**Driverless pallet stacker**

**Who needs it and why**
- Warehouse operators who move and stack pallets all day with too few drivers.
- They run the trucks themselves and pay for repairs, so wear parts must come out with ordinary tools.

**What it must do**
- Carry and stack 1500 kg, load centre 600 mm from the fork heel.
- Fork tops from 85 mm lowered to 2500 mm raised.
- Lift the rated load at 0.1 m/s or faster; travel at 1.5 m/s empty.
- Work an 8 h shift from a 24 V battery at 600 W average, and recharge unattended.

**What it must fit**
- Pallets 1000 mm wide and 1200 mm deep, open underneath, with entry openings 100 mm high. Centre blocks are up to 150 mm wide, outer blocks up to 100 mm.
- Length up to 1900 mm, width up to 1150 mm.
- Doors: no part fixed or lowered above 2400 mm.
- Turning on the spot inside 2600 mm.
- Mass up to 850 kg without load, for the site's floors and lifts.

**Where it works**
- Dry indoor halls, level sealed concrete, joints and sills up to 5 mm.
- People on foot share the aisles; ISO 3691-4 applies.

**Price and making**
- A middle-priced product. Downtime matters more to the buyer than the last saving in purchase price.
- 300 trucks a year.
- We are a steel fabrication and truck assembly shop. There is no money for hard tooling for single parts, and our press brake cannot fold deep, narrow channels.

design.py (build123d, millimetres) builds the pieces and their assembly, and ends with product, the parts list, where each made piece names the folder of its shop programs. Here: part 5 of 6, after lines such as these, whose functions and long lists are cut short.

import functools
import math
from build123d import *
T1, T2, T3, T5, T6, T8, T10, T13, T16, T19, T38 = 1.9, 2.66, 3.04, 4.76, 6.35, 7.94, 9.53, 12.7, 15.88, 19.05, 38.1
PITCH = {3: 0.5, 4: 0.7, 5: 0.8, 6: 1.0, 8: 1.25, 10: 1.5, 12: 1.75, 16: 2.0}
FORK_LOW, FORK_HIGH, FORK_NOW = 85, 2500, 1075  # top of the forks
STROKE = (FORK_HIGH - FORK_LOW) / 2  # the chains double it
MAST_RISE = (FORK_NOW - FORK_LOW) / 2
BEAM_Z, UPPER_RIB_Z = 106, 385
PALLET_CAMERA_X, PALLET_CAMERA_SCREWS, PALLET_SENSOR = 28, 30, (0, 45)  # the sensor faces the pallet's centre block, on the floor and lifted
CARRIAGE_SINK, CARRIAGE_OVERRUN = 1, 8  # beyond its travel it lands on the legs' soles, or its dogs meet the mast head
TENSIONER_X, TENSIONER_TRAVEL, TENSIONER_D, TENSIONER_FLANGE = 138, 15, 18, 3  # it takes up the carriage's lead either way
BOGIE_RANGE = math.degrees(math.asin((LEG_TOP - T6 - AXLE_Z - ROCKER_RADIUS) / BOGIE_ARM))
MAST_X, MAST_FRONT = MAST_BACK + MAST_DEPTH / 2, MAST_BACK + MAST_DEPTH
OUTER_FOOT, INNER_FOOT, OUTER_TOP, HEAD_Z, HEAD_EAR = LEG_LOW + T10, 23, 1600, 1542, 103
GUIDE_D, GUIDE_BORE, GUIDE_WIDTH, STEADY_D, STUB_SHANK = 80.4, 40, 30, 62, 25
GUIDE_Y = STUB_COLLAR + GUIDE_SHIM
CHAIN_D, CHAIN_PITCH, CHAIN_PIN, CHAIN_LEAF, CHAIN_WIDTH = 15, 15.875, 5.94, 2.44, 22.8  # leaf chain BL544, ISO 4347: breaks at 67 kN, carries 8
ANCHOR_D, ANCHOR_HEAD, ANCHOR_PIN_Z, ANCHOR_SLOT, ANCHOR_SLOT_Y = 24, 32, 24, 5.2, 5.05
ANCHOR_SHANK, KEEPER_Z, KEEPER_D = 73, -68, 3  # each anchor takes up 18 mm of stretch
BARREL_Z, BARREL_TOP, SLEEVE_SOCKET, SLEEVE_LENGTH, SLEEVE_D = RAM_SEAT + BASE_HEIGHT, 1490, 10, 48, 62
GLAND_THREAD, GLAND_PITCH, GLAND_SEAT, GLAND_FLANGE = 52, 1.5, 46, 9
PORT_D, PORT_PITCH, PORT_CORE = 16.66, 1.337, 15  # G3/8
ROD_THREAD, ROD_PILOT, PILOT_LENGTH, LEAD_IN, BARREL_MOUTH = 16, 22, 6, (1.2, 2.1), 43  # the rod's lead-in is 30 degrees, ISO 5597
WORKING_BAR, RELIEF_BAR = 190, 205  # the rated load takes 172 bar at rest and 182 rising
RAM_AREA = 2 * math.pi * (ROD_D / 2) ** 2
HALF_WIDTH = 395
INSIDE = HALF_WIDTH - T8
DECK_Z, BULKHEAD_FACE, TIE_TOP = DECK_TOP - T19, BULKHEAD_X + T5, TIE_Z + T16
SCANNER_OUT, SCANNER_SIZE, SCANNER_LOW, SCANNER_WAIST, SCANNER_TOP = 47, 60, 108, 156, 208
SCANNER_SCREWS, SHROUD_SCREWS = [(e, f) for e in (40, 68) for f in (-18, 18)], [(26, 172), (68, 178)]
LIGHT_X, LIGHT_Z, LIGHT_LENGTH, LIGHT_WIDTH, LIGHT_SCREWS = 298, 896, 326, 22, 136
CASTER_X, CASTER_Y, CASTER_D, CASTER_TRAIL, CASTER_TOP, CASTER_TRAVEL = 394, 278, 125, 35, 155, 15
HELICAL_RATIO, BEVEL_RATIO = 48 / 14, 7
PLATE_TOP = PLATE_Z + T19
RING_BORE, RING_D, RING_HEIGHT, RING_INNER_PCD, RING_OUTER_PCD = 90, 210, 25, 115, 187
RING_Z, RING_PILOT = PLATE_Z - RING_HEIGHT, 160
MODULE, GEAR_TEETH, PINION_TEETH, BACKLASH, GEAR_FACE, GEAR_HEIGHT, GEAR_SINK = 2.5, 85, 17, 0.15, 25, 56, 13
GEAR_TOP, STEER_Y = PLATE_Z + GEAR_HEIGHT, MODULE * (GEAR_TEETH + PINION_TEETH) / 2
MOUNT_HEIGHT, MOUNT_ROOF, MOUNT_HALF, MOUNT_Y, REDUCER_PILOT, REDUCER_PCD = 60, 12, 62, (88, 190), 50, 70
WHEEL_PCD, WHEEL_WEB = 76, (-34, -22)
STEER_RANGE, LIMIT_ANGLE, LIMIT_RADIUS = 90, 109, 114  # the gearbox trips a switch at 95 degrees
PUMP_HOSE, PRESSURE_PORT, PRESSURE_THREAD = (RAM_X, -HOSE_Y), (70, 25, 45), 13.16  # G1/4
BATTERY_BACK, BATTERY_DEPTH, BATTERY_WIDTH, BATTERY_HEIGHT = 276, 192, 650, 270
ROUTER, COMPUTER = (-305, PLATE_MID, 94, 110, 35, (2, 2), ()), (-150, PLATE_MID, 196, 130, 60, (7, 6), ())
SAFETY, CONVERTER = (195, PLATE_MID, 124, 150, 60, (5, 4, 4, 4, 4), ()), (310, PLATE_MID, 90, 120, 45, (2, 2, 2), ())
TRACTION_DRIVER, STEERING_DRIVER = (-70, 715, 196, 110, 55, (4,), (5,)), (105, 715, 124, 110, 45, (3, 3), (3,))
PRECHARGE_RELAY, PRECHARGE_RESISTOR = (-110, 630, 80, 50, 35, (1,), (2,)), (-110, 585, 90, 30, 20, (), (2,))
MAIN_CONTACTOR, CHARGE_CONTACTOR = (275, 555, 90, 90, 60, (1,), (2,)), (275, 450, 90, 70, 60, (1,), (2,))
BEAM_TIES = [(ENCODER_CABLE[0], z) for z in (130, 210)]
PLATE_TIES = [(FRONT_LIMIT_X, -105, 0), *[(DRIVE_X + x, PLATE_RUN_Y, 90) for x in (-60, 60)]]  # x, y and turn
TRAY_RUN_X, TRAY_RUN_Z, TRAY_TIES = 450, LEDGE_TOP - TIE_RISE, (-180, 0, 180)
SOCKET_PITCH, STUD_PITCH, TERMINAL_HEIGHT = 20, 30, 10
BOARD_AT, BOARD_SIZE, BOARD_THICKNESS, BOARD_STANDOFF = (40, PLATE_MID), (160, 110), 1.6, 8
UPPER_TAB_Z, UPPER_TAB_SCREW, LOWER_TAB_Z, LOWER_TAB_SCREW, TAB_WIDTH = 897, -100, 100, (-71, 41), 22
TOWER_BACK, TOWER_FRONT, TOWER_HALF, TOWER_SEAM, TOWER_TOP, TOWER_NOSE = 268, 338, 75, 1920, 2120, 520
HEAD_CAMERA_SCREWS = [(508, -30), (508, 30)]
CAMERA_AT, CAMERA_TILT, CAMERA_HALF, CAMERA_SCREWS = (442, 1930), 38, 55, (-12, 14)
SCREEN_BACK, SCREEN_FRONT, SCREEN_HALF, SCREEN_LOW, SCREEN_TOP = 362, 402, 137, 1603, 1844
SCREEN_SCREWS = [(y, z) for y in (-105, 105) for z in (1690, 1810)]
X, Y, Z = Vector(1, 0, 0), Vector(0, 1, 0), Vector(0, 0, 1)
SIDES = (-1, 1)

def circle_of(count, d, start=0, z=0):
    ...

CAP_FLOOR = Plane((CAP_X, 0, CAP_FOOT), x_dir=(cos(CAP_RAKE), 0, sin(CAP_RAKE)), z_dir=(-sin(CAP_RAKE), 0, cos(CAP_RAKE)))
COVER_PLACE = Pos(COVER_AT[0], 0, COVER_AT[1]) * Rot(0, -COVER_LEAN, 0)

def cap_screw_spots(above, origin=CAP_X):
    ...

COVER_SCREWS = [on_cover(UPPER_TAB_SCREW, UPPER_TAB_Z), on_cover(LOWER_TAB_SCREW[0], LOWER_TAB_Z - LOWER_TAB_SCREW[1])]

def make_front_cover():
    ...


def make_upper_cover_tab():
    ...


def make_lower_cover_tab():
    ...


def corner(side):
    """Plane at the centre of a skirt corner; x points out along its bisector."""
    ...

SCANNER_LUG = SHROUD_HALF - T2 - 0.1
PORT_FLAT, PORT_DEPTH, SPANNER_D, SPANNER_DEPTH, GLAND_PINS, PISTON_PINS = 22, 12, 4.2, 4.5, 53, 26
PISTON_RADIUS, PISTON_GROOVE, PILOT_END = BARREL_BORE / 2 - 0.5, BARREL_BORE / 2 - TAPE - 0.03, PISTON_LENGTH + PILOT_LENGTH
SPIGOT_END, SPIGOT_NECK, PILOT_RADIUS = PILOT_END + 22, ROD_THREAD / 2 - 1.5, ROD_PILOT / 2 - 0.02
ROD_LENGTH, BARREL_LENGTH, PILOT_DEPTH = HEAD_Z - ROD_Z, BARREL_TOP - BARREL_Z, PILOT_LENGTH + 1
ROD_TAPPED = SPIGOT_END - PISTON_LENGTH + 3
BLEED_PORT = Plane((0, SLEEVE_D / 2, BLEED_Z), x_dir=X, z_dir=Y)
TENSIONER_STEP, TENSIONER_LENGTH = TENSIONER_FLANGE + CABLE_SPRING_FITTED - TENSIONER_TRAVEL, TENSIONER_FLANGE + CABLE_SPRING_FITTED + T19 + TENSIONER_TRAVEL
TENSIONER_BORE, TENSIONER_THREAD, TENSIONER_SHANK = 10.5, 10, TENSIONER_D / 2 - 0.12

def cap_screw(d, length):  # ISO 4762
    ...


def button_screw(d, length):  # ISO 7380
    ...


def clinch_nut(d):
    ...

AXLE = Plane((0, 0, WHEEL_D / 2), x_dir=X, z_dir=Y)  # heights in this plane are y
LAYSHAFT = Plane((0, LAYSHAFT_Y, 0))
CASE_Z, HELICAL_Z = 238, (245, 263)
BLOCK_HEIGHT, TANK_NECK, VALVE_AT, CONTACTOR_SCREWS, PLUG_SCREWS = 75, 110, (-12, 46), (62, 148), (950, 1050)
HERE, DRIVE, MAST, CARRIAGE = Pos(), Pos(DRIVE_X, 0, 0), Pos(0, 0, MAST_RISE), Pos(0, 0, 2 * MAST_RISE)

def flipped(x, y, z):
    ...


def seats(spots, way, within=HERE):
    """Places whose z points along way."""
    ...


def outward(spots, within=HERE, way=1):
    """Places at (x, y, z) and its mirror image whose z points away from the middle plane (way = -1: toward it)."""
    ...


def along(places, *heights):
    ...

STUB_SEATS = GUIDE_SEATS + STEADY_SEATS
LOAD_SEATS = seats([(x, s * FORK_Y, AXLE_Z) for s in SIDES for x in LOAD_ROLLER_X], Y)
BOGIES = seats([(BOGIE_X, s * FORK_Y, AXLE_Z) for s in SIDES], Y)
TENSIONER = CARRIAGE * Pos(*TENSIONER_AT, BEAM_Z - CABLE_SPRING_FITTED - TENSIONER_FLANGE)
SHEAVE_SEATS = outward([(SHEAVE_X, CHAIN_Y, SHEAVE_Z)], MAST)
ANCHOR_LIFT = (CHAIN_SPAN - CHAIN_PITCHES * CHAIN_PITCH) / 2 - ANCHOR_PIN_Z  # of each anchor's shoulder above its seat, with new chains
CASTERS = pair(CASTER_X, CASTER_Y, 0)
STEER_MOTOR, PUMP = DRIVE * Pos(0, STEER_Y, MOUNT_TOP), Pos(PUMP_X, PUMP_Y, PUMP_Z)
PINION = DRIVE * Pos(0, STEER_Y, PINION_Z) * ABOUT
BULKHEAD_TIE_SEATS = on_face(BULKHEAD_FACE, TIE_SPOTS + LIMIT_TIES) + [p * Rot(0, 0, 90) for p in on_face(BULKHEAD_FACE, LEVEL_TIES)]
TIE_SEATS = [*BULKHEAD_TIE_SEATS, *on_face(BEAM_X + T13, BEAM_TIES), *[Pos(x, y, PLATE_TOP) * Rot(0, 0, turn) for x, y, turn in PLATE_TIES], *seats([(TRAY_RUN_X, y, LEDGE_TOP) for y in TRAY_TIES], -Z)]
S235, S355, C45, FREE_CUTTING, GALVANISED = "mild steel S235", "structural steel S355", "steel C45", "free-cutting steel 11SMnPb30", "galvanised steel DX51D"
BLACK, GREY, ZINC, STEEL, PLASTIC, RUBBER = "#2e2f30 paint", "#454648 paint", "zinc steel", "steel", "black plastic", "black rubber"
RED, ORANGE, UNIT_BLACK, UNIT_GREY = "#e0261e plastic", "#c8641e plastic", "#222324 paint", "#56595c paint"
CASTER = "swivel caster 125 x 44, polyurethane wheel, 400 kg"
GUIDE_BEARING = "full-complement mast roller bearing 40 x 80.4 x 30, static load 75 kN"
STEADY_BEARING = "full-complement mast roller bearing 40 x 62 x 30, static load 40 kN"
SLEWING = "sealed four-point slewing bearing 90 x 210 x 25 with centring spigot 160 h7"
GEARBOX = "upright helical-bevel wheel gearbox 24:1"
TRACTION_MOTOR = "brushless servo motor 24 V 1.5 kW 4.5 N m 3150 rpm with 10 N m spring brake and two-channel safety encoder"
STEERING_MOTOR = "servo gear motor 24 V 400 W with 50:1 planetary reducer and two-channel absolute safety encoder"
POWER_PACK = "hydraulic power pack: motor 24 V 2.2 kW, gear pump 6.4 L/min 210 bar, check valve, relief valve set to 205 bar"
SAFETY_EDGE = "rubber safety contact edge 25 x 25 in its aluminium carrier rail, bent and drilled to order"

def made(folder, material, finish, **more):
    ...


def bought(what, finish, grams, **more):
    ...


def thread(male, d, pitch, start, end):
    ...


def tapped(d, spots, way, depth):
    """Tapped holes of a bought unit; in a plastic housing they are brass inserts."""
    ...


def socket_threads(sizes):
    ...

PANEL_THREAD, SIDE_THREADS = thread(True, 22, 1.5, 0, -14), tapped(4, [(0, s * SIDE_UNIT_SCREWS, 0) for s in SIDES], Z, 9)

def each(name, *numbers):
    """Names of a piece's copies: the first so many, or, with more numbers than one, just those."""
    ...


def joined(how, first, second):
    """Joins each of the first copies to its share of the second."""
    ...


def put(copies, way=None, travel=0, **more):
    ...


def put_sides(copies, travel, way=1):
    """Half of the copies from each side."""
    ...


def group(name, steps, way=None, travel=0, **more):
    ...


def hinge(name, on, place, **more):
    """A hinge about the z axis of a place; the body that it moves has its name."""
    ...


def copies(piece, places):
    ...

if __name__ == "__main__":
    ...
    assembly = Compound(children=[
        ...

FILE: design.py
        *copies(cap_screw(5, 12), seats(cap_screw_spots(-T2, 0), -CAP_FLOOR.z_dir)),  # Cap screw
        COVER_PLACE * make_front_cover(),  # Front cover-1
        *copies(make_upper_cover_tab(), [COVER_PLACE * p for p in flipped(0, INSIDE, UPPER_TAB_Z)]),  # Upper cover tab
        *copies(make_lower_cover_tab(), [COVER_PLACE * p for p in flipped(0, INSIDE, LOWER_TAB_Z)]),  # Lower cover tab
        *copies(clinch_nut(5), outward([(x, INSIDE - T3, z) for x, z in COVER_SCREWS], way=-1)),  # Cover nut
        *copies(button_screw(5, 16), outward([(x, HALF_WIDTH, z) for x, z in COVER_SCREWS])),  # Cover screw
    ])

    rollers = [("Guide", k) for k in range(1, 13)] + [("Steady", k) for k in (1, 2)]  # on stubs 1 to 14
    carriage_stubs = [(7, 8, 9, 13), (10, 11, 12, 14)]
    sides = ["Side plate-1", "Charging side plate-1"]
    fork_ribs = ["Fork rib-1", *each("Inner fork rib", 2), "Fork rib-2"]
    cover_tabs = ["Upper cover tab-1", "Lower cover tab-1", "Upper cover tab-2", "Lower cover tab-2"]
    ties = each("Cable tie", len(TIE_SEATS))
    tie_walls = ["Bulkhead-1"] * len(BULKHEAD_TIE_SEATS) + ["Crossbeam-1"] * len(BEAM_TIES) + ["Drive plate-1"] * len(PLATE_TIES) + ["Battery tray-1"] * len(TRAY_TIES)
    ties_on = lambda *walls: [tie for tie, wall in zip(ties, tie_walls) if wall in walls]

    def guide_steps(numbers, way):
        names = lambda piece: [f"{piece}-{k}" for k in numbers]
        rings = [[f"{kind} roller {ring}-{n}" for ring in ("inner", "outer")] for kind, n in (rollers[k - 1] for k in numbers)]
        return [put(names("Guide shim"), way, 30), *[put(both, path=[way * (GUIDE_WIDTH + 1), X * 200]) for both in rings], put(names("Thrust cap"), way, 30), put(names("Thrust screw, thread lock"), way, 40)]

    def load_roller_steps(k):
        a, b = 2 * k - 1, 2 * k
        roller = [put(f"Load roller-{k}"), put([f"Load bearing inner-{a}", f"Load bearing outer-{a}"], -Y, 30), put([f"Load bearing inner-{b}", f"Load bearing outer-{b}"], Y, 30),
                  put(f"Load axle-{k}", Y, 130), *put_sides(each("Roller spacer", a, b), 20)]
        return group(f"load roller {k}", roller, Y, 30)

    def bogie_steps(k):
        a, b = 2 * k - 1, 2 * k
        bogie = [put(f"Rocker-{a}"), put(f"Rocker bush-{a}", -Y, 15), *load_roller_steps(a), *load_roller_steps(b), *group(f"rocker {b}", [put(f"Rocker-{b}"), put(f"Rocker bush-{b}", Y, 15)], Y, 30),
                 *[put(each("Roller set screw, thread lock", 4 * k - 3 + n, 4 * k - 1 + n), X * s, 30) for n, s in enumerate(SIDES)]]
        return [*group(f"bogie {k}", bogie, -Z, 90), put(f"Bogie pin-{k}", Y * SIDES[k - 1], 160)]

    def caster_steps(k):
        four = lambda piece: each(piece, *range(4 * k - 3, 4 * k + 1))
        pins = [step for pin, spring in zip(four("Caster pin"), four("Caster spring")) for step in group(pin.lower(), [put(pin), put(spring, Z, 110)], -Z, 230)]
        return [put(four("Caster bush"), -Z, 30), *pins, put(four("Caster washer"), Z, 30), put(four("Caster nut"), Z, 30),
                put([f"Caster plate-{k}", f"Caster fork-{k}", f"Caster wheel-{k}"], -Z, 160), *[put(four("Caster screw, thread lock")[n::2], path=[Z * -22, Y * 22 * s, Z * -160]) for n, s in enumerate(SIDES)]]

    def fork_steps(k):
        fork = [put(f"Fork-{k}"), put(each("Heel strap", 2 * k - 1, 2 * k), -Z, 70), put(f"Fork conduit-{k}", -Z, 70), put(f"Fork nose-{k}", -Z, 50)]
        return group(f"fork {k}", fork, -X, 900)

    def cylinder_steps(k):
        rod = [put(f"Piston rod-{k}"), put(f"Piston-{k}", -Z, 40), put(f"Piston guide tape-{k}", -Z, 30)]
        gland = [put(f"Cylinder gland-{k}"), put(f"Gland O-ring-{k}", -Z, 60), put(f"Rod guide tape-{k}", Z, 50), put(f"Rod seal-{k}", Z, 40), put(f"Rod wiper-{k}", Z, 20)]
        cylinder = [put(f"Cylinder barrel-{k}"), put(f"Cylinder base-{k}", -Z, 30), put(f"Gland sleeve-{k}", Z, 40), *group(f"rod {k}", rod, Z, 900), *group(f"gland {k}", gland, Z, 620),
                    put(f"Bleed screw-{k}", Y * SIDES[k - 1], 15)]
        return group(f"cylinder {k}", cylinder, Z, 1480)

    def sheave_steps(k):
        a, b, out = 2 * k - 1, 2 * k, Y * SIDES[k - 1]
        sheave = [put(f"Sheave-{k}"), *[put([f"Sheave bearing inner-{n}", f"Sheave bearing outer-{n}"], out, 60) for n in (a, b)], put(f"Sheave circlip-{k}", out, 30),
                  put(f"Sheave spacer-{a}", -out, 30), put(f"Sheave spacer-{b}", out, 30)]
        return [*group(f"sheave {k}", sheave, X, 130), put(f"Sheave pin-{k}", out, 100), put(f"Pin circlip-{k}", -out, 20)]

    def anchor_steps(k):
        anchor = [put(f"Chain anchor-{k}"), put(f"Chain end-{k}", Z, 30), put(f"Clevis pin-{k}", Y, 35), put(f"Clevis clip-{k}", -X, 15), put(f"Anchor lock nut-{k}", -Z, 60)]
        return [*group(f"anchor {k}", anchor, Z, 70), put(f"Anchor nut-{k}", -Z, 40), put(f"Anchor pin-{k}", X, 25)]

    chassis_steps = [
        put("Crossbeam-1"), put(each("Leg bar", 4), -X, 50), put(each("Nose bar", 4), -X, 50), put(each("Leg sole", 2), -Z, 30), put(each("Leg plate", 2), Z, 160), put(each("Nose plate", 2), Z, 50), put(each("Nose cap", 2), -X, 30),
        put(each("Outer upright", 2), Z, 220), *put_sides(each("Web doubler", 2), 20), put(each("Cylinder seat", 2), X, 50), put(each("Deck", 2), X, 120), put(each("Drive bearer", 2), Z, 50), *put_sides(sides, 50), put("Skirt-1", X, 300), put(each("Guard back", 2), -Z, 130),
        put("Bumper rail-1", -Z, 80), put(each("Mast gusset", 4), X, 280), put("Bulkhead-1", Z, 1250), put("Top tie-1", X, 260), put("Switch post-1", Z, 150),
        put("Pump shelf-1", X, 220), put(each("Battery ledge", 2), X, 150), put("Switch band-1", X, 50), put("Hood-1", Z, 50),
        *[step for k, s in zip((1, 2), SIDES) for step in group(f"guard {k}", [put(f"Guard roof-{k}"), put(f"Guard shroud-{k}", -Z, 30), put(each("Guard wing", 2 * k - 1, 2 * k), -Z, 30)], corner(s).x_dir, 120)]]
    carriage_steps = [
        put("Face plate-1"), put("Upper rib-1", X, 30), put(each("Inner fork rib", 2) + each("Fork rib", 2), X, 980), put("Anchor beam-1", X, 200), *fork_steps(1), *fork_steps(2),
        put(each("Heel block", 2), X, 200), put(each("Roller plate", 2), X, 200), *put_sides(each("Roller spine", 2), 30), put("Carriage rim-1", X, 200),
        *put_sides(each("Roller stub", *carriage_stubs[0], *carriage_stubs[1]), 30), *guide_steps(carriage_stubs[0], -Y), *guide_steps(carriage_stubs[1], Y),
        put(each("Tip sensor", 2), X, 60), put("Pallet sensor-1", X, 60), put("Pallet camera-1", X, 60), put(each("Pallet camera screw", 2), Z, 40), put("Junction box-1", Z, 30), put(each("Junction screw, thread lock", 2), Z, 30),
        put("Wire end-1", -Z, 20), *put_sides(each("Cable grommet", 8, 9), 15, -1), *put_sides(each("Cable grommet", 11, 12), 15), put(each("Cable grommet", 13, 14), Z, 15), *anchor_steps(3), *anchor_steps(4),
        *group("tensioner", [put("Cable sleeve-1"), put("Cable spring-1", Z, 80)], -Z, 90), put("Sleeve washer-1", Z, 10), put("Cable gland-2", Z, 20)]
    mast_steps = [
        put("Mast head-1"), put(each("Inner upright", 2), -X, 120), put(each("Web stiffener", 2), -X, 120), put(each("Head gusset", 2), X, 90), put("Mast crossbar-1", X, 30), put(each("Sheave lug", 4), -Z, 30), *put_sides(each("Roller stub", 6), 30),
        *guide_steps((1, 2, 3), -Y), *guide_steps((4, 5, 6), Y), *group("carriage", carriage_steps, Z, 1120), *put_sides(each("Carriage dog", 2), 20, -1), *put_sides(each("Dog screw, thread lock", 4), 40, -1),
        *sheave_steps(1), *sheave_steps(2)]
    steering_steps = [
        put(["Steering reducer-1", "Steering motor-1", "Steering encoder-1", "Steering shaft-1"]), put("Steering mount-1", -Z, 70), put(each("Reducer screw, thread lock", 4), -Z, 80), put("Pinion key-1", -X, 8),
        put("Steering pinion-1", -Z, 50), put("Pinion washer-1", -Z, 20), put("Pinion screw, thread lock-1", -Z, 30)]
    gearbox = ["Gearbox case-1", "Gearbox input-1", "Gearbox layshaft-1", "Gearbox output-1", *each("Axle bearing inner", 2), *each("Axle bearing outer", 2), "Axle seal-1"]
    drive_steps = [
        put("Drive plate-1"), put(["Slewing outer ring-1", "Slewing inner ring-1"], -Z, 30), put(each("Ring screw", 8), Z, 50), put(each("Steering stop", 2), -Z, 30), put(each("Stop screw, thread lock", 2), Z, 50),
        put(each("Steering switch", 2), Z, 60), put(["Mount dowel-1", "Mount diamond pin-1"], Z, 30), *group("wheel gearbox", [put(gearbox), put("Drive wheel-1", -Y, 100), put(each("Wheel screw, thread lock", 5), -Y, 40)], -Z, 100),
        put("Steering gear-1", Z, 60), put(each("Hub screw", 8), Z, 110), *group("steering motor", steering_steps, Z, 70), put(each("Mount screw", 4), Z, 90),
        put(["Traction stator-1", "Traction rotor-1", "Traction brake-1", "Traction encoder-1"], Z, 300), put(each("Motor screw, thread lock", 4), Z, 40)]
    pump_steps = [put(["Valve block-1", "Pump motor-1", "Pump rotor-1"]), *group("tank", [put("Oil tank-1"), put("Tank clamp-1", Z, 30)], -Z, 245), put("Lowering valve-1", Y, 40), put("Pressure sensor-1", X, 20), put("Pump contactor-1", X, 30), put(each("Contactor screw, thread lock", 2), X, 50)]
    tower_steps = [
        put("Tower column-1"), put(each("Neck nut", 4), -X, 10), put("Tower foot-1", -X, 90),
        *group("shelf", [put("Head shelf-1"), put(each("Bracket nut", 2), -X, 10), put(each("Lidar nut", 4), Z, 10)], Z, 30), put("Tower head-1", Z, 220), put("Head cheek-1", Y, 40), put("Tower back-1", -X, 30), put("Screen neck-1", X, 30),
        put("Beacon-1", Z, 40), put("Panel nut-6", -Z, 100), put("Loom grommet-4", -Z, 20), put("Loom grommet-2", X, 50), put("Head camera-1", X, 60), put(each("Head camera screw", 2), Z, 30), put("Navigation lidar-1", -Z, 70), put(each("Lidar screw, thread lock", 4), -Z, 30),
        put("Camera bracket-1", X, 30), put(each("Bracket screw, thread lock", 2), X, 20), put("Cable grommet-7", X, 15), put("Depth camera-1", X, 80), *put_sides(each("Camera screw", 4), 30),
        *group("screen tray", [put("Screen tray-1"), *put_sides(each("Housing nut", 4), 10, -1)], X, 30), put(each("Neck screw", 4), X, 50), put("Loom grommet-3", X, 20), put("Screen-1", X, 50), put(each("Screen screw", 4), -X, 30),
        *group("screen housing", [put("Screen housing-1"), put(["Selector-1", "Small button-2"], X, 40), put(["Panel nut-5", "Button nut-2"], -X, 50)], X, 60), *put_sides(each("Housing screw, thread lock", 4), 30)]
    electronics_steps = [
        put("Electronics plate-1"), put(each("Unit nut", 12), -X, 10), put(["Router-1", "Computer-1", "Safety controller-1", "Converter-1"], X, 30), put(each("Unit screw, thread lock", 12), X, 30), put(each("Board spacer", 6), X, 20),
        put("Interface board-1", X, 30), put(each("Board screw", 6), X, 20)]
    power_steps = [put("Power panel-1"), put(each("Switchgear nut", 10), -X, 10), put(["Main fuse-1", "Busbar-1", "Main contactor-1", "Charge contactor-1", "Branch fuses-1"], X, 30), put(each("Switchgear screw, thread lock", 10), X, 30)]
    contact_steps = [put("Contact block-1"), put(each("Charge contact", 2), Y, 20), put(each("Contact bolt", 4), Y, 50), put(each("Contact back nut", 4), -Y, 30), put(each("Contact nut", 4), -Y, 30)]
    cover_steps = [put("Front cover-1"), *[step for k, (tab, way) in enumerate(zip(cover_tabs, (Y, Y, -Y, -Y)), 1) for step in group(f"tab {k}", [put(tab), put(f"Cover nut-{k}", way, 10)], way, 40)]]
    lift_range = [-MAST_RISE, STROKE - MAST_RISE]
    carriage_range = [lift_range[0], lift_range[1] + CARRIAGE_OVERRUN]
    lift_force = round(RAM_AREA * WORKING_BAR / 10)
    link_top = ANCHOR_LIFT + ANCHOR_PIN_Z + CHAIN_PITCH + CHAIN_D / 2

    product = {
        "name": "AutoXing FS1500 autonomous stacker forklift robot",
        "yearly": 300,
        "pieces": {
            # chassis weldment
            "Crossbeam": made("crossbeam", S355, BLACK),
            "Leg bar": made("leg_bar", S355, BLACK),
            "Leg sole": made("leg_sole", S355, BLACK),
            "Leg plate": made("leg_plate", S355, BLACK),
            "Nose bar": made("nose_bar", S355, BLACK),
            "Nose plate": made("nose_plate", S355, BLACK),
            "Nose cap": made("nose_cap", S235, BLACK),
            "Outer upright": made("outer_upright", S355, BLACK),
            "Web doubler": made("web_doubler", S355, BLACK),
            "Cylinder seat": made("cylinder_seat", S355, BLACK),
            "Deck": made("deck", S355, BLACK),
            "Side plate": made("side_plate", S235, BLACK),
            "Charging side plate": made("charging_side_plate", S235, BLACK),
            "Skirt": made("skirt", S235, BLACK),
            "Bumper rail": made("bumper_rail", S235, BLACK),
            "Mast gusset": made("mast_gusset", S235, BLACK),
            "Bulkhead": made("bulkhead", S235, BLACK),
            "Top tie": made("top_tie", S355, BLACK),
            "Switch post": made("switch_post", S235, BLACK),
            "Drive bearer": made("drive_bearer", S235, BLACK),
            "Pump shelf": made("pump_shelf", S235, BLACK),
            "Battery ledge": made("battery_ledge", S235, BLACK),
            "Switch band": made("switch_band", S235, GREY),
            "Hood": made("hood", S235, BLACK),
            "Guard roof": made("guard_roof", S235, BLACK),
            "Guard shroud": made("guard_shroud", S235, BLACK),
            "Guard back": made("guard_back", S235, BLACK),
            "Guard wing": made("guard_wing", S235, BLACK),
            # load rollers and casters
            "Load roller": bought("load roller 74 x 93, polyurethane tread on a steel hub", "#f2b01e paint", 1150, material="steel"),
            "Load bearing inner": {"bought": "BEARING 6204"},
            "Load bearing outer": {"bought": "BEARING 6204"},
            "Roller spacer": bought("shim washer DIN 988 20 x 28 x 1.5", STEEL, 4),
            "Load axle": made("load_axle", C45, "blackened steel"),
            "Rocker": made("rocker", S355, ZINC),
            "Rocker bush": bought("PTFE-lined bronze bush 20 x 23 x 8", "bronze", 7, material="phosphor bronze"),
            "Bogie pin": made("bogie_pin", C45, "blackened steel"),
            "Axle set screw, thread lock": {"bought": "ISO4026 M6x12"},
            "Roller set screw, thread lock": {"bought": "ISO4026 M4x12"},
            "Caster plate": bought(CASTER, ZINC, 650),
            "Caster fork": bought(CASTER, ZINC, 1100),
            "Caster wheel": bought(CASTER, ORANGE, 1300, material="TPU"),
            "Caster pin": made("caster_pin", FREE_CUTTING, ZINC),
            "Caster bush": made("caster_bush", "phosphor bronze", "bronze"),
            "Caster spring": made("caster_spring", "spring steel", "blackened steel"),
            "Caster screw, thread lock": {"bought": "ISO4762 M10x20"},
            "Caster washer": {"bought": "ISO7089 M10"},
            "Caster nut": {"bought": "ISO7040 M10"},
            # lift cylinders
            "Cylinder base": made("cylinder_base", S355, BLACK),
            "Cylinder barrel": made("cylinder_barrel", S355, BLACK),
            "Gland sleeve": made("gland_sleeve", S355, BLACK, threads=[thread(False, GLAND_THREAD, GLAND_PITCH, SLEEVE_LENGTH, SLEEVE_LENGTH - 17), *tapped(5, [BLEED_PORT.origin], -Y, 8)]),
            "Cylinder gland": made("cylinder_gland", "cast iron", "blackened steel", threads=[thread(True, GLAND_THREAD, GLAND_PITCH, -3.5, -18)]),
            "Gland O-ring": bought("O-ring 42 x 2.5 NBR", RUBBER, 1, material="rubber NBR"),
            "Rod seal": bought("U-cup rod seal 35 x 43 x 6.3, oil-resistant polyurethane, 400 bar", "blue plastic", 3, material="TPU"),
            "Rod wiper": bought("press-in rod wiper 35 x 43 x 4", RUBBER, 3, material="rubber NBR"),
            "Piston rod": made("piston_rod", "hardened shaft steel", "blackened steel", threads=[thread(False, ROD_THREAD, PITCH[ROD_THREAD], PILOT_DEPTH + 2, ROD_TAPPED), thread(False, 12, PITCH[12], ROD_LENGTH, ROD_LENGTH - 25)]),
            "Piston": made("piston", C45, STEEL, threads=[thread(True, ROD_THREAD, PITCH[ROD_THREAD], PILOT_END + 4, SPIGOT_END)]),
            "Piston guide tape": bought("bronze-filled PTFE guide tape 15 x 1.55, cut to length", "#6b5a3a plastic", 8, material="PTFE", flexible=True),
            "Rod guide tape": bought("bronze-filled PTFE guide tape 9.7 x 1.55, cut to length", "#6b5a3a plastic", 5, material="PTFE", flexible=True),
            "Bleed screw": bought("bleed screw M5 with a cone seat", ZINC, 3, threads=[thread(True, 5, PITCH[5], -1.5, -6.5)]),
            "Foot washer": {"bought": "ISO7089 M12"},
            "Head screw, thread lock": {"bought": "ISO10642 M12x60", "finish": "blackened steel"},
            "Foot screw, thread lock": {"bought": "ISO4762 M12x35"},
            "Burst valve": bought("hose burst valve G3/8 with captive face seal", ZINC, 70, threads=[thread(True, PORT_D, PORT_PITCH, 0, 1 - PORT_DEPTH), thread(True, PORT_D, PORT_PITCH, 12, 24)]),
            "Hose elbow": bought("90 degree swaged end with G3/8 swivel nut, on a DN6 2SC hose, 400 bar", ZINC, 110,
                                 threads=[{"male": False, "d": PORT_D, "pitch": PORT_PITCH, "from": [0, -PORT_FLAT - 16, 0], "to": [0, -PORT_FLAT - 24, 0]}]),
            # inner mast
            "Inner upright": made("inner_upright", S355, BLACK),
            "Web stiffener": made("web_stiffener", S355, BLACK),
            "Mast head": made("mast_head", S355, BLACK),
            "Head gusset": made("head_gusset", S355, BLACK),
            "Mast crossbar": made("mast_crossbar", S355, BLACK),
            "Sheave lug": made("sheave_lug", S355, BLACK),
            "Sheave": made("sheave", C45, "blackened steel"),
            "Sheave bearing inner": bought("ball bearing 6305-2RS", STEEL, 65),
            "Sheave bearing outer": bought("ball bearing 6305-2RS", STEEL, 165),
            "Sheave circlip": bought("retaining clip DIN 472-62", "blackened steel", 11, material="spring steel", flexible=True),
            "Sheave spacer": made("sheave_spacer", FREE_CUTTING, ZINC),
            "Sheave pin": made("sheave_pin", "alloy steel 42CrMo4", "blackened steel"),
            "Pin circlip": bought("retaining clip DIN 471-25", "blackened steel", 2, material="spring steel", flexible=True),
            "Roller stub": made("roller_stub", S355, BLACK),
            "Guide shim": bought("shim washer DIN 988 40 x 50 x 1", STEEL, 6),
            "Guide roller inner": bought(GUIDE_BEARING, STEEL, 220),
            "Guide roller outer": bought(GUIDE_BEARING, "blackened steel", 610),

            "Steady roller inner": bought(STEADY_BEARING, STEEL, 110),
            "Steady roller outer": bought(STEADY_BEARING, "blackened steel", 260),
            "Thrust cap": made("thrust_cap", "phosphor bronze", "bronze"),
            "Thrust screw, thread lock": {"bought": "ISO10642 M6x16"},
            # carriage
            "Face plate": made("face_plate", S355, BLACK),
            "Carriage rim": made("carriage_rim", S355, BLACK),
            "Anchor beam": made("anchor_beam", S355, BLACK),
            "Upper rib": made("upper_rib", S355, BLACK),
            "Inner fork rib": made("inner_fork_rib", S355, BLACK),
            "Fork rib": made("fork_rib", S355, BLACK),
            "Roller plate": made("roller_plate", S355, BLACK),
            "Roller spine": made("roller_spine", S355, BLACK),
            "Heel block": made("heel_block", S355, BLACK),
            "Fork": made("fork", S355, BLACK),
            "Heel strap": made("heel_strap", S355, BLACK),
            "Fork nose": made("fork_nose", S235, BLACK),
            "Fork conduit": made("fork_conduit", S235, BLACK),
            "Carriage dog": made("carriage_dog", S355, ZINC),
            "Dog screw, thread lock": {"bought": "ISO4762 M10x25"},
            "Cable sleeve": made("cable_sleeve", "acetal (POM)", PLASTIC, threads=[thread(False, 12, 1.5, TENSIONER_LENGTH, TENSIONER_LENGTH - TENSIONER_THREAD)]),
            "Cable spring": made("cable_spring", "spring steel", "blackened steel"),
            "Sleeve washer": {"bought": "ISO7089 M12"},
            "Chain anchor": made("chain_anchor", "alloy steel 42CrMo4", "blackened steel", threads=[thread(True, 12, PITCH[12], -4, -ANCHOR_SHANK)]),
            "Anchor lock nut": {"bought": "ISO4032 M12"},
            "Anchor nut": {"bought": "ISO4032 M12"},
            "Anchor pin": bought("slotted spring pin ISO 8752 3 x 20", "blackened steel", 1, material="spring steel"),
            "Clevis pin": bought("hardened clevis pin 5.94 x 24 for leaf chain BL544", STEEL, 7),
            "Clevis clip": {"bought": "DIN6799 5"},
            "Chain end": bought("end link of leaf chain BL544", "blackened steel", 30),
            "Tip sensor": bought("photoelectric sensor M18 24 V with lock nut, lead and M8 plug", PLASTIC, 70, threads=[thread(True, 18, 1, 0, T6)]),
            "Pallet sensor": bought("photoelectric sensor M18 24 V with lock nut, short range", PLASTIC, 70, threads=[thread(True, 18, 1, 0, T10)]),
            "Pallet camera": bought("time-of-flight camera 24 V 6 W", PLASTIC, 220, threads=tapped(5, [(PALLET_CAMERA_X, s * PALLET_CAMERA_SCREWS, BEAM_Z) for s in SIDES], -Z, 14)),
            "Pallet camera screw": {"bought": "ISO4762 M5x30"},
            "Junction box": bought("sensor junction box with 4 sockets and a moulded-in, high-flex master lead", PLASTIC, 180),
            "Junction screw, thread lock": {"bought": "ISO4762 M5x12"},
            "Wire end": bought("M5 end fitting of the draw wire", STEEL, 6, threads=[thread(True, 5, 0.8, 0, 10)]),
            "Height encoder": bought("two-channel draw-wire absolute encoder, 3 m, CANopen Safety", PLASTIC, 650),
            "Encoder screw, thread lock": {"bought": "ISO4762 M5x12"},
            "Mast switch": bought("inductive limit switch M12 24 V, flush, range 4 mm, with lock nut", STEEL, 30, threads=[thread(True, 12, 1, 0, T5 + 2)]),
            # drive and steering unit
            "Drive plate": made("drive_plate", S355, BLACK),
            "Drive shim": made("drive_shim", S235, ZINC),
            "Drive screw": {"bought": "ISO4762 M12x45"},
            "Slewing outer ring": bought(SLEWING, STEEL, 3000, threads=tapped(8, circle_of(8, RING_OUTER_PCD, 22.5, RING_HEIGHT), -Z, RING_HEIGHT)),
            "Slewing inner ring": bought(SLEWING, STEEL, 1900),
            "Ring screw": {"bought": "ISO4762 M8x35"},
            "Gearbox case": bought(GEARBOX, UNIT_GREY, 13500, threads=tapped(8, circle_of(8, RING_INNER_PCD, 22.5, RING_Z), -Z, 15)),
            "Gearbox input": bought(GEARBOX, STEEL, 400),
            "Gearbox layshaft": bought(GEARBOX, STEEL, 1250),
            "Gearbox output": bought(GEARBOX, STEEL, 4000, threads=tapped(10, [AXLE.from_local_coords(p) for p in circle_of(5, WHEEL_PCD, z=WHEEL_WEB[1])], Y, 14)),
            "Axle bearing inner": bought(GEARBOX, STEEL, 90),
            "Axle bearing outer": bought(GEARBOX, STEEL, 140),
            "Axle seal": bought(GEARBOX, RUBBER, 15, material="rubber NBR"),
            "Drive wheel": bought("drive wheel 230 x 75, polyurethane on iron", ORANGE, 8000),
            "Wheel screw, thread lock": {"bought": "ISO4762 M10x25"},
            "Steering gear": made("steering_gear", C45, "blackened steel"),
            "Hub screw": {"bought": "ISO4762 M8x80"},
            "Traction stator": bought(TRACTION_MOTOR, UNIT_BLACK, 5800),
            "Traction rotor": bought(TRACTION_MOTOR, STEEL, 2900),
            "Traction brake": bought(TRACTION_MOTOR, ZINC, 1800),
            "Traction encoder": bought(TRACTION_MOTOR, PLASTIC, 150),
            "Motor screw, thread lock": {"bought": "ISO4762 M8x25"},
            "Steering mount": made("steering_mount", "aluminium 6061-T6", "aluminium"),
            "Mount screw": {"bought": "ISO4762 M8x75"},
            "Mount dowel": {"bought": "ISO2338 6x20"},
            "Mount diamond pin": bought("diamond dowel pin 6 m6 x 20, hardened and ground", STEEL, 4),
            "Steering reducer": bought(STEERING_MOTOR, "aluminium", 2000, threads=tapped(6, circle_of(4, REDUCER_PCD, 45), Z, 16)),
            "Steering motor": bought(STEERING_MOTOR, UNIT_BLACK, 1300),
            "Steering encoder": bought(STEERING_MOTOR, PLASTIC, 100),
            "Steering shaft": bought(STEERING_MOTOR, STEEL, 450, threads=[thread(False, 5, 0.8, 0.5, 16)]),
            "Reducer screw, thread lock": {"bought": "ISO4762 M6x25"},
            "Steering pinion": made("steering_pinion", "alloy steel 42CrMo4", "blackened steel"),
            "Pinion key": bought("parallel key DIN 6885 A 5 x 5 x 22", STEEL, 4),
            "Pinion washer": made("pinion_washer", S235, ZINC),
            "Pinion screw, thread lock": {"bought": "ISO4762 M5x16"},
            "Steering stop": made("steering_stop", "alloy steel 42CrMo4", "blackened steel"),
            "Stop screw, thread lock": {"bought": "ISO4762 M12x35"},
            "Steering switch": bought("inductive limit switch M12 x 50, 24 V, with lock nut", STEEL, 30, threads=[thread(True, 12, 1, 0, PLATE_TOP - RING_Z)]),
            # power pack, battery and electrics
            "Valve block": bought(POWER_PACK, "aluminium", 5200, threads=[{**thread(False, 20, 1.5, 0, 0), "from": [VALVE_AT[0], 62, VALVE_AT[1]], "to": [VALVE_AT[0], 36, VALVE_AT[1]]},
                {"male": False, "d": PRESSURE_THREAD, "pitch": PORT_PITCH, "from": Vector(PRESSURE_PORT), "to": Vector(PRESSURE_PORT) - X * 13}]),
            "Pressure sensor": bought("two-channel pressure transmitter 250 bar 24 V, G1/4 with captive seal", STEEL, 80, threads=[thread(True, PRESSURE_THREAD, PORT_PITCH, 0, -10)]),
            "Oil tank": bought("oil tank 5.5 L with filler, breather and neck seal, filled", "white plastic", 4500, material="HDPE"),
            "Tank clamp": bought("worm-drive hose clamp 110 to 130", ZINC, 28),
            "Pump motor": bought(POWER_PACK, UNIT_BLACK, 5900, threads=tapped(5, [(60, 0, z) for z in CONTACTOR_SCREWS], -X, 12)),
            "Pump rotor": bought(POWER_PACK, STEEL, 3600),
            "Pump contactor": bought("contactor 24 V 150 A", PLASTIC, 600),
            "Contactor screw, thread lock": {"bought": "ISO4762 M5x12"},
            "Lowering valve": bought("proportional cartridge valve 24 V 20 W, normally shut, with hand screw", PLASTIC, 450, threads=[thread(True, 20, 1.5, 0, -24)]),
            "Pump screw, thread lock": {"bought": "ISO4762 M8x20"},
            "Power panel": made("power_panel", GALVANISED, ZINC),
            "Electronics plate": made("electronics_plate", GALVANISED, ZINC),
            "Panel screw, thread lock": {"bought": "ISO7380 M5x8"},
            "Traction driver": bought("servo driver 24 V 80 A, 200 A peak, CANopen, with logic supply, brake output and safe torque off", "aluminium", 1500, threads=socket_threads(TRACTION_DRIVER)),
            "Steering driver": bought("servo driver 24 V 25 A, 60 A peak, CANopen, with logic supply and safe torque off", "aluminium", 600, threads=socket_threads(STEERING_DRIVER)),
            "Precharge relay": bought("force-guided relay 24 V 10 A in its housing", PLASTIC, 90, threads=socket_threads(PRECHARGE_RELAY)),
            "Precharge resistor": bought("aluminium-housed resistor 4.7 ohm 50 W", "aluminium", 60),
            "Main fuse": bought("bolt-down fuse 200 A in its holder, with branch fuses of 10 A and 125 A", PLASTIC, 250),
            "Branch fuses": bought("fuse block with one input and bolt-down fuses of 150 A, 100 A and 30 A", PLASTIC, 250),
            "Busbar": bought("negative busbar 250 A, six M8 studs", PLASTIC, 350),
            "Main contactor": bought("contactor 24 V 250 A", PLASTIC, 650, threads=socket_threads(MAIN_CONTACTOR)),
            "Charge contactor": bought("contactor 24 V 150 A", PLASTIC, 600, threads=socket_threads(CHARGE_CONTACTOR)),
            "Router": bought("4G and Wi-Fi router with Ethernet switch, 24 V 6 W", UNIT_GREY, 350, threads=socket_threads(ROUTER)),
            "Computer": bought("fanless navigation computer 24 V 35 W", UNIT_BLACK, 1700, threads=socket_threads(COMPUTER)),
            "Safety controller": bought("two-channel safety controller 24 V with safe motion monitor and CANopen gateway", "yellow plastic", 700, threads=socket_threads(SAFETY)),
            "Converter": bought("isolated DC-DC converter 24 V to 24 V 10 A", "aluminium", 600, threads=socket_threads(CONVERTER)),
            "Driver screw, thread lock": {"bought": "ISO4762 M5x8"},
            "Switchgear screw, thread lock": {"bought": "ISO4762 M5x10"},
            "Switchgear nut": {"bought": "CLINCH M5"},
            "Plug": bought("keyed M12 plug, moulded on its lead", PLASTIC, 6, threads=[thread(False, 12, 1, 1, TERMINAL_HEIGHT)]),
            "Wired plug": bought("keyed M12 plug with screw terminals", PLASTIC, 12, threads=[thread(False, 12, 1, 1, TERMINAL_HEIGHT)]),
            "Unit screw, thread lock": {"bought": "ISO4762 M5x10"},
            "Unit nut": {"bought": "CLINCH M5"},
            "Fan": bought("fan 80 mm 24 V 2 W", PLASTIC, 90),
            "Speaker": bought("loudspeaker 8 ohm 10 W", PLASTIC, 180),
            "Fan screw": {"bought": "ISO4762 M4x30"},
            "Board spacer": bought("hexagon spacer M3 x 8, male and female", "brass", 2, threads=[thread(True, 3, 0.5, 0, -5), thread(False, 3, 0.5, BOARD_STANDOFF, BOARD_STANDOFF - 6)]),
            "Interface board": made("interface_board", "FR4", "green plastic"),
            "Board screw": {"bought": "ISO4762 M3x6"},
            "Battery tray": made("battery_tray", S235, BLACK),
            "Tray nut": {"bought": "CLINCH M5"},
            "Battery stop": made("battery_stop", S235, BLACK),
            "Battery stop screw, thread lock": {"bought": "ISO4762 M5x12"},
            "Tray washer": {"bought": "ISO7089 M8"},
            "Tray screw, thread lock": {"bought": "ISO4762 M8x16"},
            "Battery": bought("LiFePO4 battery 24 V 280 Ah with protection board, fuse and thermistor", UNIT_GREY, 71000, threads=tapped(5, [(415, BATTERY_WIDTH / 2, z) for z in PLUG_SCREWS], -Y, 14)),
            "Battery plug": bought("keyed battery plug 350 A with CAN contacts", "red plastic", 450),
            "Plug screw": {"bought": "ISO4762 M5x12"},
            "Clamp rod": {"bought": "ROD M8x320"},
            "Rod nut": {"bought": "ISO4032 M8"},
            "Battery clamp": made("battery_clamp", GALVANISED, ZINC),
            "Clamp nut": {"bought": "ISO7040 M8"},
            "Contact block": made("contact_block", "phenolic laminate", PLASTIC),
            "Charge contact": made("charge_contact", "copper", "copper"),
            # The bolts carry the charging current; a lead's lug is clamped between back nut and nut.
            "Contact bolt": {"bought": "ISO10642 M8x40", "material": "brass", "finish": "brass"},
            "Contact back nut": {"bought": "ISO4035 M8", "material": "brass", "finish": "brass"},
            "Contact nut": {"bought": "ISO7040 M8"},
            "Block washer": {"bought": "ISO7089 M6"},
            "Block screw": {"bought": "ISO7380 M6x20"},
            "Charging socket": bought("touch-proof charging socket 24 V 125 A with pilot contact and sprung lid", PLASTIC, 240),
            "Socket screw, thread lock": {"bought": "ISO7380 M5x12", "finish": "blackened steel"},
            # tower
            "Tower column": made("tower_column", S235, BLACK),
            "Tower back": made("tower_back", S235, BLACK),
            "Tower foot": made("tower_foot", S235, BLACK),
            "Tower head": made("tower_head", S235, BLACK),
            "Head cheek": made("head_cheek", S235, BLACK),
            "Head shelf": made("head_shelf", S235, BLACK),
            "Screen neck": made("screen_neck", S235, BLACK),
            "Tower screw": {"bought": "ISO4762 M10x30"},
            "Tower dowel": {"bought": "ISO2338 8x24"},
            "Tower diamond pin": bought("diamond dowel pin 8 m6 x 24, hardened and ground", STEEL, 8),
            "Beacon": bought("LED beacon 24 V 3 W", RED, 120, threads=[PANEL_THREAD]),
            "Head camera": bought("stereo camera 24 V 4 W", PLASTIC, 200, threads=tapped(4, [(x, y, TOWER_TOP - T3) for x, y in HEAD_CAMERA_SCREWS], -Z, 9)),
            "Head camera screw": {"bought": "ISO4762 M4x10", "finish": "blackened steel"},
            "Navigation lidar": bought("navigation lidar 24 V 8 W", UNIT_BLACK, 450),
            "Lidar screw, thread lock": {"bought": "ISO4762 M4x10"},
            "Lidar nut": {"bought": "CLINCH M4"},
            "Camera bracket": made("camera_bracket", S235, BLACK),
            "Bracket screw, thread lock": {"bought": "ISO4762 M5x10", "finish": "blackened steel"},
            "Bracket nut": {"bought": "CLINCH M5"},
            "Depth camera": bought("depth camera 24 V 5 W", UNIT_BLACK, 380, threads=[t for s in SIDES for t in tapped(4, [(s * CAMERA_HALF, v, -3) for v in CAMERA_SCREWS], -s * X, 9)]),
            "Camera screw": {"bought": "ISO7380 M4x10", "finish": "blackened steel"},
            "Screen tray": made("screen_tray", S235, BLACK),
            "Neck screw": {"bought": "ISO4762 M5x35"},
            "Neck nut": {"bought": "CLINCH M5"},
            "Screen": bought("touch screen 11.6 inch 24 V 10 W", "#b9bbbd plastic", 900, threads=tapped(4, [(SCREEN_BACK + T2, y, z) for y, z in SCREEN_SCREWS], X, 10)),
            "Screen screw": {"bought": "ISO7380 M4x10", "finish": "blackened steel"},
            "Screen housing": made("screen_housing", S235, GREY),
            "Housing screw, thread lock": {"bought": "ISO7380 M4x8", "finish": "blackened steel"},
            "Housing nut": {"bought": "CLINCH M4"},
            "Selector": bought("mode selector switch 22 mm, two contact blocks", PLASTIC, 35, threads=[PANEL_THREAD]),
            # fittings and covers
            "Stop button": bought("emergency stop button 22 mm, two channels", RED, 60, threads=[PANEL_THREAD]),
            "Key switch": bought("key switch 22 mm 24 V 10 A", UNIT_BLACK, 60, threads=[PANEL_THREAD]),
            "Service socket": bought("panel socket for the hand pendant, with cap", UNIT_GREY, 50, threads=[PANEL_THREAD]),
            "Small button": bought("push button 12 mm 24 V", PLASTIC, 10, threads=[thread(True, 12, 1, 0, -14)]),
            "Panel nut": bought("panel nut M22 x 1.5", PLASTIC, 3, threads=[thread(False, 22, 1.5, 0, 6)]),
            "Button nut": bought("panel nut M12 x 1", STEEL, 2, threads=[thread(False, 12, 1, 0, 3)]),
            "Antenna": bought("4G and Wi-Fi blade antenna, stud mount", UNIT_BLACK, 130, threads=[thread(True, 16, 1.5, 0, -16)]),
            "Antenna nut": bought("panel nut M16 x 1.5", STEEL, 6, threads=[thread(False, 16, 1.5, 0, 5)]),
            "Scanner": bought("safety laser scanner 24 V 4 W", UNIT_BLACK, 300, threads=tapped(4, [(e, f, SCANNER_TOP) for e, f in SCANNER_SCREWS], -Z, 9)
                              + [t for s in SIDES for t in tapped(4, [(e, s * SCANNER_LUG, z) for e, z in SHROUD_SCREWS], -s * Y, 9)]),
            "Scanner screw": {"bought": "ISO7380 M4x12", "finish": "blackened steel"},
            "Shroud screw": {"bought": "ISO7380 M4x10"},
            "Bumper": bought(SAFETY_EDGE, "#2a2a2a rubber", 800, material="rubber EPDM"),
            "Bumper carrier": bought(SAFETY_EDGE, UNIT_BLACK, 430, material="aluminium 6063-T6"),
            "Carrier screw, thread lock": {"bought": "ISO7380 M5x10"},
            "Light strip": bought("LED light bar 24 V 4 W", "#3fc32c plastic", 70, threads=tapped(4, [(0, s * LIGHT_SCREWS, 0) for s in SIDES], Z, 6)),
            "Light screw": {"bought": "ISO4762 M4x12"},
            "Side bracket": made("side_bracket", S355, BLACK),
            "Side bracket screw, thread lock": {"bought": "ISO7380 M5x10", "finish": "blackened steel"},
            "Side camera": bought("wide-angle camera 24 V 2 W", UNIT_BLACK, 120, threads=SIDE_THREADS),
            "Side range sensor": bought("time-of-flight range sensor 24 V 2 W", UNIT_BLACK, 110, threads=SIDE_THREADS),
            "Side sensor screw": {"bought": "ISO7380 M4x10", "finish": "blackened steel"},
            "Lead grommet": bought("push-in grommet for a 20 mm hole", RUBBER, 2, material="rubber EPDM"),
            "Cable grommet": bought("push-in grommet for a 20 mm hole", RUBBER, 2, material="rubber EPDM"),
            "Hose grommet": bought("push-in grommet for a 26 mm hole", RUBBER, 3, material="rubber EPDM"),
            "Light grommet": bought("short push-in grommet for an 11 mm hole", RUBBER, 1, material="rubber EPDM"),
            "Loom grommet": bought("push-in grommet for a 46 mm hole", RUBBER, 5, material="rubber EPDM"),
            "Cable gland": {"bought": "GLAND M12"},
            "Cable tie": bought("self-adhesive cable tie base 9 x 20 with its tie", "white plastic", 1, material="PA6"),
            "Cable clip": bought("rubber-lined P-clip for 10 mm cable, 12 mm band, 5.3 mm hole", ZINC, 6),
            "Clip screw, thread lock": {"bought": "ISO4762 M5x10"},
            "Data plate": made("data_plate", "aluminium 5052-H32", "#d8d8da paint"),
            "Top cap": made("top_cap", "ABS", "#4b4c4e plastic"),
            "Cap nut plate": made("cap_nut_plate", S235, ZINC),
            "Cap screw": {"bought": "ISO4762 M5x12"},
            "Front cover": made("front_cover", "ABS", "#0b6fe4 plastic"),
            "Upper cover tab": made("upper_cover_tab", GALVANISED, ZINC),
            "Lower cover tab": made("lower_cover_tab", GALVANISED, ZINC),
            "Cover nut": {"bought": "CLINCH M5"},
            "Cover screw": {"bought": "ISO7380 M5x16", "finish": "blackened steel"},
        },
        "bodies": {
            "frame": ["Crossbeam-1"],
            "mast": [*each("Piston rod", 2), *each("Piston", 2), *each("Piston guide tape", 2), *each("Head screw, thread lock", 2), *each("Inner upright", 2), "Mast head-1", "Mast crossbar-1",
                *each("Web stiffener", 2), *each("Head gusset", 2),
                *each("Sheave lug", 4), *each("Sheave bearing inner", 4), *each("Sheave spacer", 4), *each("Sheave pin", 2), *each("Pin circlip", 2), *each("Roller stub", 6),
                *each("Guide shim", 6), *each("Guide roller inner", 6), *each("Thrust cap", 6), *each("Thrust screw, thread lock", 6)],
            "carriage": [*[name for piece in ("Roller stub", "Guide shim", "Thrust cap", "Thrust screw, thread lock") for name in each(piece, *range(7, 15))], *each("Guide roller inner", *range(7, 13)),
                *each("Steady roller inner", 2), "Face plate-1", "Carriage rim-1", "Anchor beam-1", *each("Inner fork rib", 2), *each("Roller spine", 2), *each("Heel block", 2), *each("Heel strap", 4),
                "Upper rib-1", *each("Fork rib", 2), *each("Roller plate", 2), *each("Fork", 2), *each("Fork nose", 2), *each("Chain anchor", 3, 4), *each("Anchor lock nut", 3, 4),
                *each("Anchor nut", 3, 4), *each("Clevis pin", 3, 4), *each("Clevis clip", 3, 4), *each("Chain end", 3, 4), *each("Tip sensor", 2), "Pallet sensor-1", "Pallet camera-1",
                *each("Pallet camera screw", 2), "Junction box-1", *each("Junction screw, thread lock", 2), "Wire end-1", *each("Cable grommet", 8, 9, 11, 12, 13, 14),
                *each("Fork conduit", 2), *each("Carriage dog", 2), *each("Dog screw, thread lock", 4), *each("Anchor pin", 3, 4), "Cable spring-1"],
            "tensioner": ["Cable sleeve-1", "Sleeve washer-1", "Cable gland-2"],
            "steering": ["Slewing inner ring-1", "Gearbox case-1", *each("Axle bearing outer", 2), "Axle seal-1", "Steering gear-1", *each("Hub screw", 8), "Traction stator-1",
                "Traction brake-1", "Traction encoder-1", *each("Motor screw, thread lock", 4)],
            "rotor": ["Gearbox input-1", "Traction rotor-1"],
            "layshaft": ["Gearbox layshaft-1"],
            "wheel": ["Gearbox output-1", *each("Axle bearing inner", 2), "Drive wheel-1", *each("Wheel screw, thread lock", 5)],
            "pinion": ["Steering shaft-1", "Steering pinion-1", "Pinion key-1", "Pinion washer-1", "Pinion screw, thread lock-1"],
            "pump": ["Pump rotor-1"],
            **{f"{kind.lower()} roller {k}": [f"{kind} roller outer-{k}"] for kind, k in rollers},
            **{f"load roller {k}": [f"Load roller-{k}", *each("Load bearing outer", 2 * k - 1, 2 * k)] for k in range(1, 5)},
            **{f"bogie {k}": [*[name for piece in ("Rocker", "Rocker bush", "Load axle") for name in each(piece, 2 * k - 1, 2 * k)],
                              *[name for piece in ("Load bearing inner", "Roller spacer", "Roller set screw, thread lock") for name in each(piece, *range(4 * k - 3, 4 * k + 1))]] for k in (1, 2)},
            **{f"sheave {k}": [f"Sheave-{k}", f"Sheave circlip-{k}", *each("Sheave bearing outer", 2 * k - 1, 2 * k)] for k in (1, 2)},
            **{f"caster {k}": [f"Caster plate-{k}", *[f"Caster {piece}-{4 * k - n}" for piece in ("pin", "screw, thread lock", "washer", "nut") for n in range(4)]] for k in (1, 2)},
            **{f"caster {piece} {k}": [f"Caster {piece}-{k}"] for piece in ("fork", "wheel") for k in (1, 2)},
        },
        "joins": [
            # MAG welds of the chassis
            *joined("weld", "Crossbeam-1", [*each("Leg bar", 4), *each("Cylinder seat", 2), *each("Deck", 2), *sides]), 
            *[j for plate in ("Leg plate", "Leg sole") for others in (each("Leg bar", 4), each("Outer upright", 2)) for j in joined("weld", each(plate, 2), others)],
            *joined("weld", each("Leg sole", 2), each("Nose bar", 4)), *joined("weld", each("Leg plate", 2), each("Nose plate", 2)), *joined("weld", each("Outer upright", 2), each("Web doubler", 2)),
            *joined("weld", each("Leg bar", 4), each("Nose bar", 4)), *joined("weld", each("Nose plate", 2), each("Nose bar", 4)), *joined("weld", each("Nose cap", 2), each("Nose bar", 4)),
            *joined("weld", each("Outer upright", 2), each("Leg bar", 1, 4)), *joined("weld", each("Outer upright", 2), each("Deck", 2)), *joined("weld", each("Outer upright", 2), each("Mast gusset", 1, 3, 2, 4)),
            *joined("weld", "Top tie-1", [*each("Outer upright", 2), *each("Web doubler", 2), *sides, "Switch post-1", "Bulkhead-1"]), *joined("weld", sides, each("Deck", 2)), *joined("weld", sides, each("Mast gusset", 1, 3, 2, 4)),
            *joined("weld", each("Deck", 2), each("Drive bearer", 2)), *joined("weld", "Skirt-1", [*each("Deck", 2), *sides, "Bumper rail-1", *each("Guard roof", 2), *each("Guard wing", 4), *each("Guard back", 2)]),
            *joined("weld", "Bulkhead-1", [*sides, *each("Deck", 2), "Pump shelf-1"]), *joined("weld", sides[0], "Pump shelf-1"), *joined("weld", sides, each("Battery ledge", 2)),
            *joined("weld", sides, "Switch band-1"), *joined("weld", sides, "Hood-1"), *joined("weld", each("Guard shroud", 2), each("Guard roof", 2)), *joined("weld", each("Guard shroud", 2), each("Guard wing", 4)),
            # cylinders, inner mast, carriage and tower
            *joined("weld", each("Cylinder barrel", 2), each("Cylinder base", 2)), *joined("weld", each("Cylinder barrel", 2), each("Gland sleeve", 2)),
            *joined("weld", "Mast head-1", each("Inner upright", 2) + each("Sheave lug", 4)), *joined("weld", "Mast crossbar-1", each("Inner upright", 2)), *joined("weld", each("Inner upright", 2), each("Roller stub", 6)),
            *joined("weld", each("Inner upright", 2), each("Web stiffener", 2)), *joined("weld", each("Inner upright", 2), each("Head gusset", 2)), *joined("weld", "Mast head-1", each("Head gusset", 2)),
            *joined("weld", "Face plate-1", ["Anchor beam-1", "Upper rib-1", "Carriage rim-1", *each("Roller plate", 2), *fork_ribs, *each("Fork", 2), *each("Heel block", 2)]),
            *joined("weld", "Anchor beam-1", each("Inner fork rib", 2)), *joined("weld", "Upper rib-1", each("Roller plate", 2) + fork_ribs),
            *[j for others in (fork_ribs, each("Heel strap", 4), each("Heel block", 2), each("Fork nose", 2), each("Fork conduit", 2), "Carriage rim-1") for j in joined("weld", each("Fork", 2), others)],
            *joined("weld", fork_ribs, each("Heel strap", 4)), *joined("weld", fork_ribs, each("Heel block", 2)), *joined("weld", each("Inner fork rib", 2), each("Fork conduit", 2)),
            *[j for others in (each("Heel block", 2), each("Roller spine", 2), each("Roller stub", *carriage_stubs[0], *carriage_stubs[1])) for j in joined("weld", each("Roller plate", 2), others)],
            *joined("weld", "Tower column-1", ["Tower foot-1", "Tower back-1", "Tower head-1", "Head cheek-1", "Head shelf-1", "Screen neck-1"]),
            *joined("weld", "Tower head-1", ["Head cheek-1", "Tower back-1", "Head shelf-1"]), *joined("weld", "Head cheek-1", ["Tower back-1", "Head shelf-1"]),
            # bearings and pins
            *joined("press", each("Load roller", 4), each("Load bearing outer", 8)), *joined("press", each("Sheave", 2), each("Sheave bearing outer", 4)), *joined("press", each("Cylinder gland", 2), each("Rod wiper", 2)),
            *joined("press", "Drive plate-1", ["Mount dowel-1", "Mount diamond pin-1"]), *joined("press", "Top tie-1", ["Tower dowel-1", "Tower diamond pin-1"]),
            *joined("press", each("Rocker", 4), each("Rocker bush", 4)),
            *joined("press", each("Deck", 2), each("Caster bush", 8)), *joined("press", each("Chain anchor", 4), each("Anchor pin", 4)),
            # The tank's neck is pushed over an O-ring on the pump's spigot, and the clamp holds it in a groove there
            *joined("press", "Oil tank-1", "Valve block-1"), *joined("clamp", "Oil tank-1", "Tank clamp-1"),
            # Self-clinching nuts: pressed in until the sheet flows into their undercut
            *joined("press", "Electronics plate-1", each("Unit nut", 12)), *joined("press", "Power panel-1", each("Switchgear nut", 10)), *joined("press", "Tower column-1", each("Neck nut", 4)),
            *joined("press", "Head shelf-1", each("Bracket nut", 2) + each("Lidar nut", 4)), *joined("press", "Screen tray-1", each("Housing nut", 4)), *joined("press", cover_tabs, each("Cover nut", 4)),
            *joined("press", "Battery tray-1", each("Tray nut", 4)),
            # grommets
            *joined("press", each("Side bracket", 2), each("Lead grommet", 4)), *joined("press", "Pump shelf-1", "Hose grommet-1"),
            *joined("press", [*["Top tie-1"] * 3, *each("Deck", 2), "Crossbeam-1", "Camera bracket-1", *each("Inner fork rib", 2), "Deck-2", *each("Roller plate", 2), *each("Heel block", 2)], each("Cable grommet", 14)),
            *joined("press", sides, each("Light grommet", 2)), *joined("press", ["Top tie-1", "Tower column-1", "Screen tray-1", "Head shelf-1"], each("Loom grommet", 4)),
            # bonded parts
            *joined("glue", "Front cover-1", cover_tabs), *joined("glue", "Top cap-1", each("Cap nut plate", 4)), *joined("glue", "Hood-1", "Data plate-1"),
            *joined("glue", tie_walls, ties)],
        "joints": [
            # The cylinders raise the inner mast; the chains raise the carriage as much again, 2415 mm in all.
            {"name": "lift", "type": "slide", "on": "frame", "moves": "mast", "at": [MAST_X, 0, OUTER_TOP], "axis": Z, "range": lift_range},
            {"name": "carriage", "type": "slide", "on": "mast", "moves": "carriage", "at": [MAST_X, 0, FORK_NOW], "axis": Z, "range": carriage_range},
            {"name": "tensioner", "type": "slide", "on": "carriage", "moves": "tensioner", "at": TENSIONER.position, "axis": Z, "range": [-TENSIONER_TRAVEL, TENSIONER_TRAVEL], "holds_by": "load"},
            # The steering's range is the controller's; switches and hard stops lie beyond it.
            hinge("steering", "frame", DRIVE * Pos(0, 0, RING_Z), range=[-STEER_RANGE, STEER_RANGE]), hinge("pinion", "frame", PINION), hinge("pump", "frame", PUMP),
            {**hinge("traction", "steering", DRIVE * AXLE.location), "moves": "wheel"}, hinge("layshaft", "steering", DRIVE * LAYSHAFT.location * Pos(0, 0, CASE_Z)), hinge("rotor", "steering", DRIVE * Pos(0, 0, GEAR_TOP)),
            *[hinge(f"sheave {k}", "mast", p) for k, p in enumerate(SHEAVE_SEATS, 1)],
            *[hinge(f"{kind.lower()} roller {k}", on, p) for (kind, k), on, p in zip(rollers, ["mast"] * 6 + ["carriage"] * 8, along(STUB_SEATS, GUIDE_Y + GUIDE_WIDTH / 2))],
            *[hinge(f"bogie {k}", "frame", p, range=[-BOGIE_RANGE, BOGIE_RANGE], holds_by="load") for k, p in enumerate(BOGIES, 1)],
            *[hinge(f"load roller {k}", f"bogie {(k + 1) // 2}", p) for k, p in enumerate(LOAD_SEATS, 1)],
            *[joint for k, p in enumerate(CASTERS, 1) for joint in (
                {"name": f"caster {k}", "type": "slide", "on": "frame", "moves": f"caster {k}", "at": p.position + Z * DECK_Z, "axis": Z, "range": [0, CASTER_TRAVEL]},
                hinge(f"caster fork {k}", f"caster {k}", p * Pos(0, 0, CASTER_TOP - 15)), hinge(f"caster wheel {k}", f"caster fork {k}", p * Pos(-CASTER_TRAIL, 0, CASTER_D / 2) * Rot(-90, 0, 0)))]],
        "stops": [
            {"joint": "lift", "at": lift_range[0], "between": ["Piston-1", "Cylinder base-1"]}, {"joint": "lift", "at": lift_range[1], "between": ["Piston-1", "Cylinder gland-1"]},
            *[{"joint": f"caster {k}", "at": at, "between": [f"{piece}-{4 * k}", f"Caster bush-{4 * k}"]} for k in (1, 2) for at, piece in ((0, "Caster washer"), (CASTER_TRAVEL, "Caster pin"))],
            {"joint": "carriage", "at": carriage_range[1], "between": ["Carriage dog-1", "Mast head-1"]},
            *[{"joint": "tensioner", "at": s * TENSIONER_TRAVEL, "between": [piece, "Anchor beam-1"]} for s, piece in zip(SIDES, ("Sleeve washer-1", "Cable sleeve-1"))],
            *[{"joint": f"bogie {k}", "at": s * BOGIE_RANGE, "between": [f"Rocker-{2 * k}", f"Nose plate-{k}"]} for k in (1, 2) for s in SIDES]],
        "couples": [
            {"follows": "carriage", "drive": "lift", "ratio": 1, "cable": True},  # two leaf chains, which only pull; the carriage comes down by its weight
            {"follows": "pinion", "drive": "steering", "ratio": -GEAR_TEETH / PINION_TEETH, "between": ["Steering pinion-1", "Steering gear-1"]},
            {"follows": "layshaft", "drive": "traction", "ratio": BEVEL_RATIO, "between": ["Gearbox layshaft-1", "Gearbox output-1"], "unit": True},
            {"follows": "rotor", "drive": "layshaft", "ratio": -HELICAL_RATIO, "between": ["Gearbox input-1", "Gearbox layshaft-1"], "unit": True}],
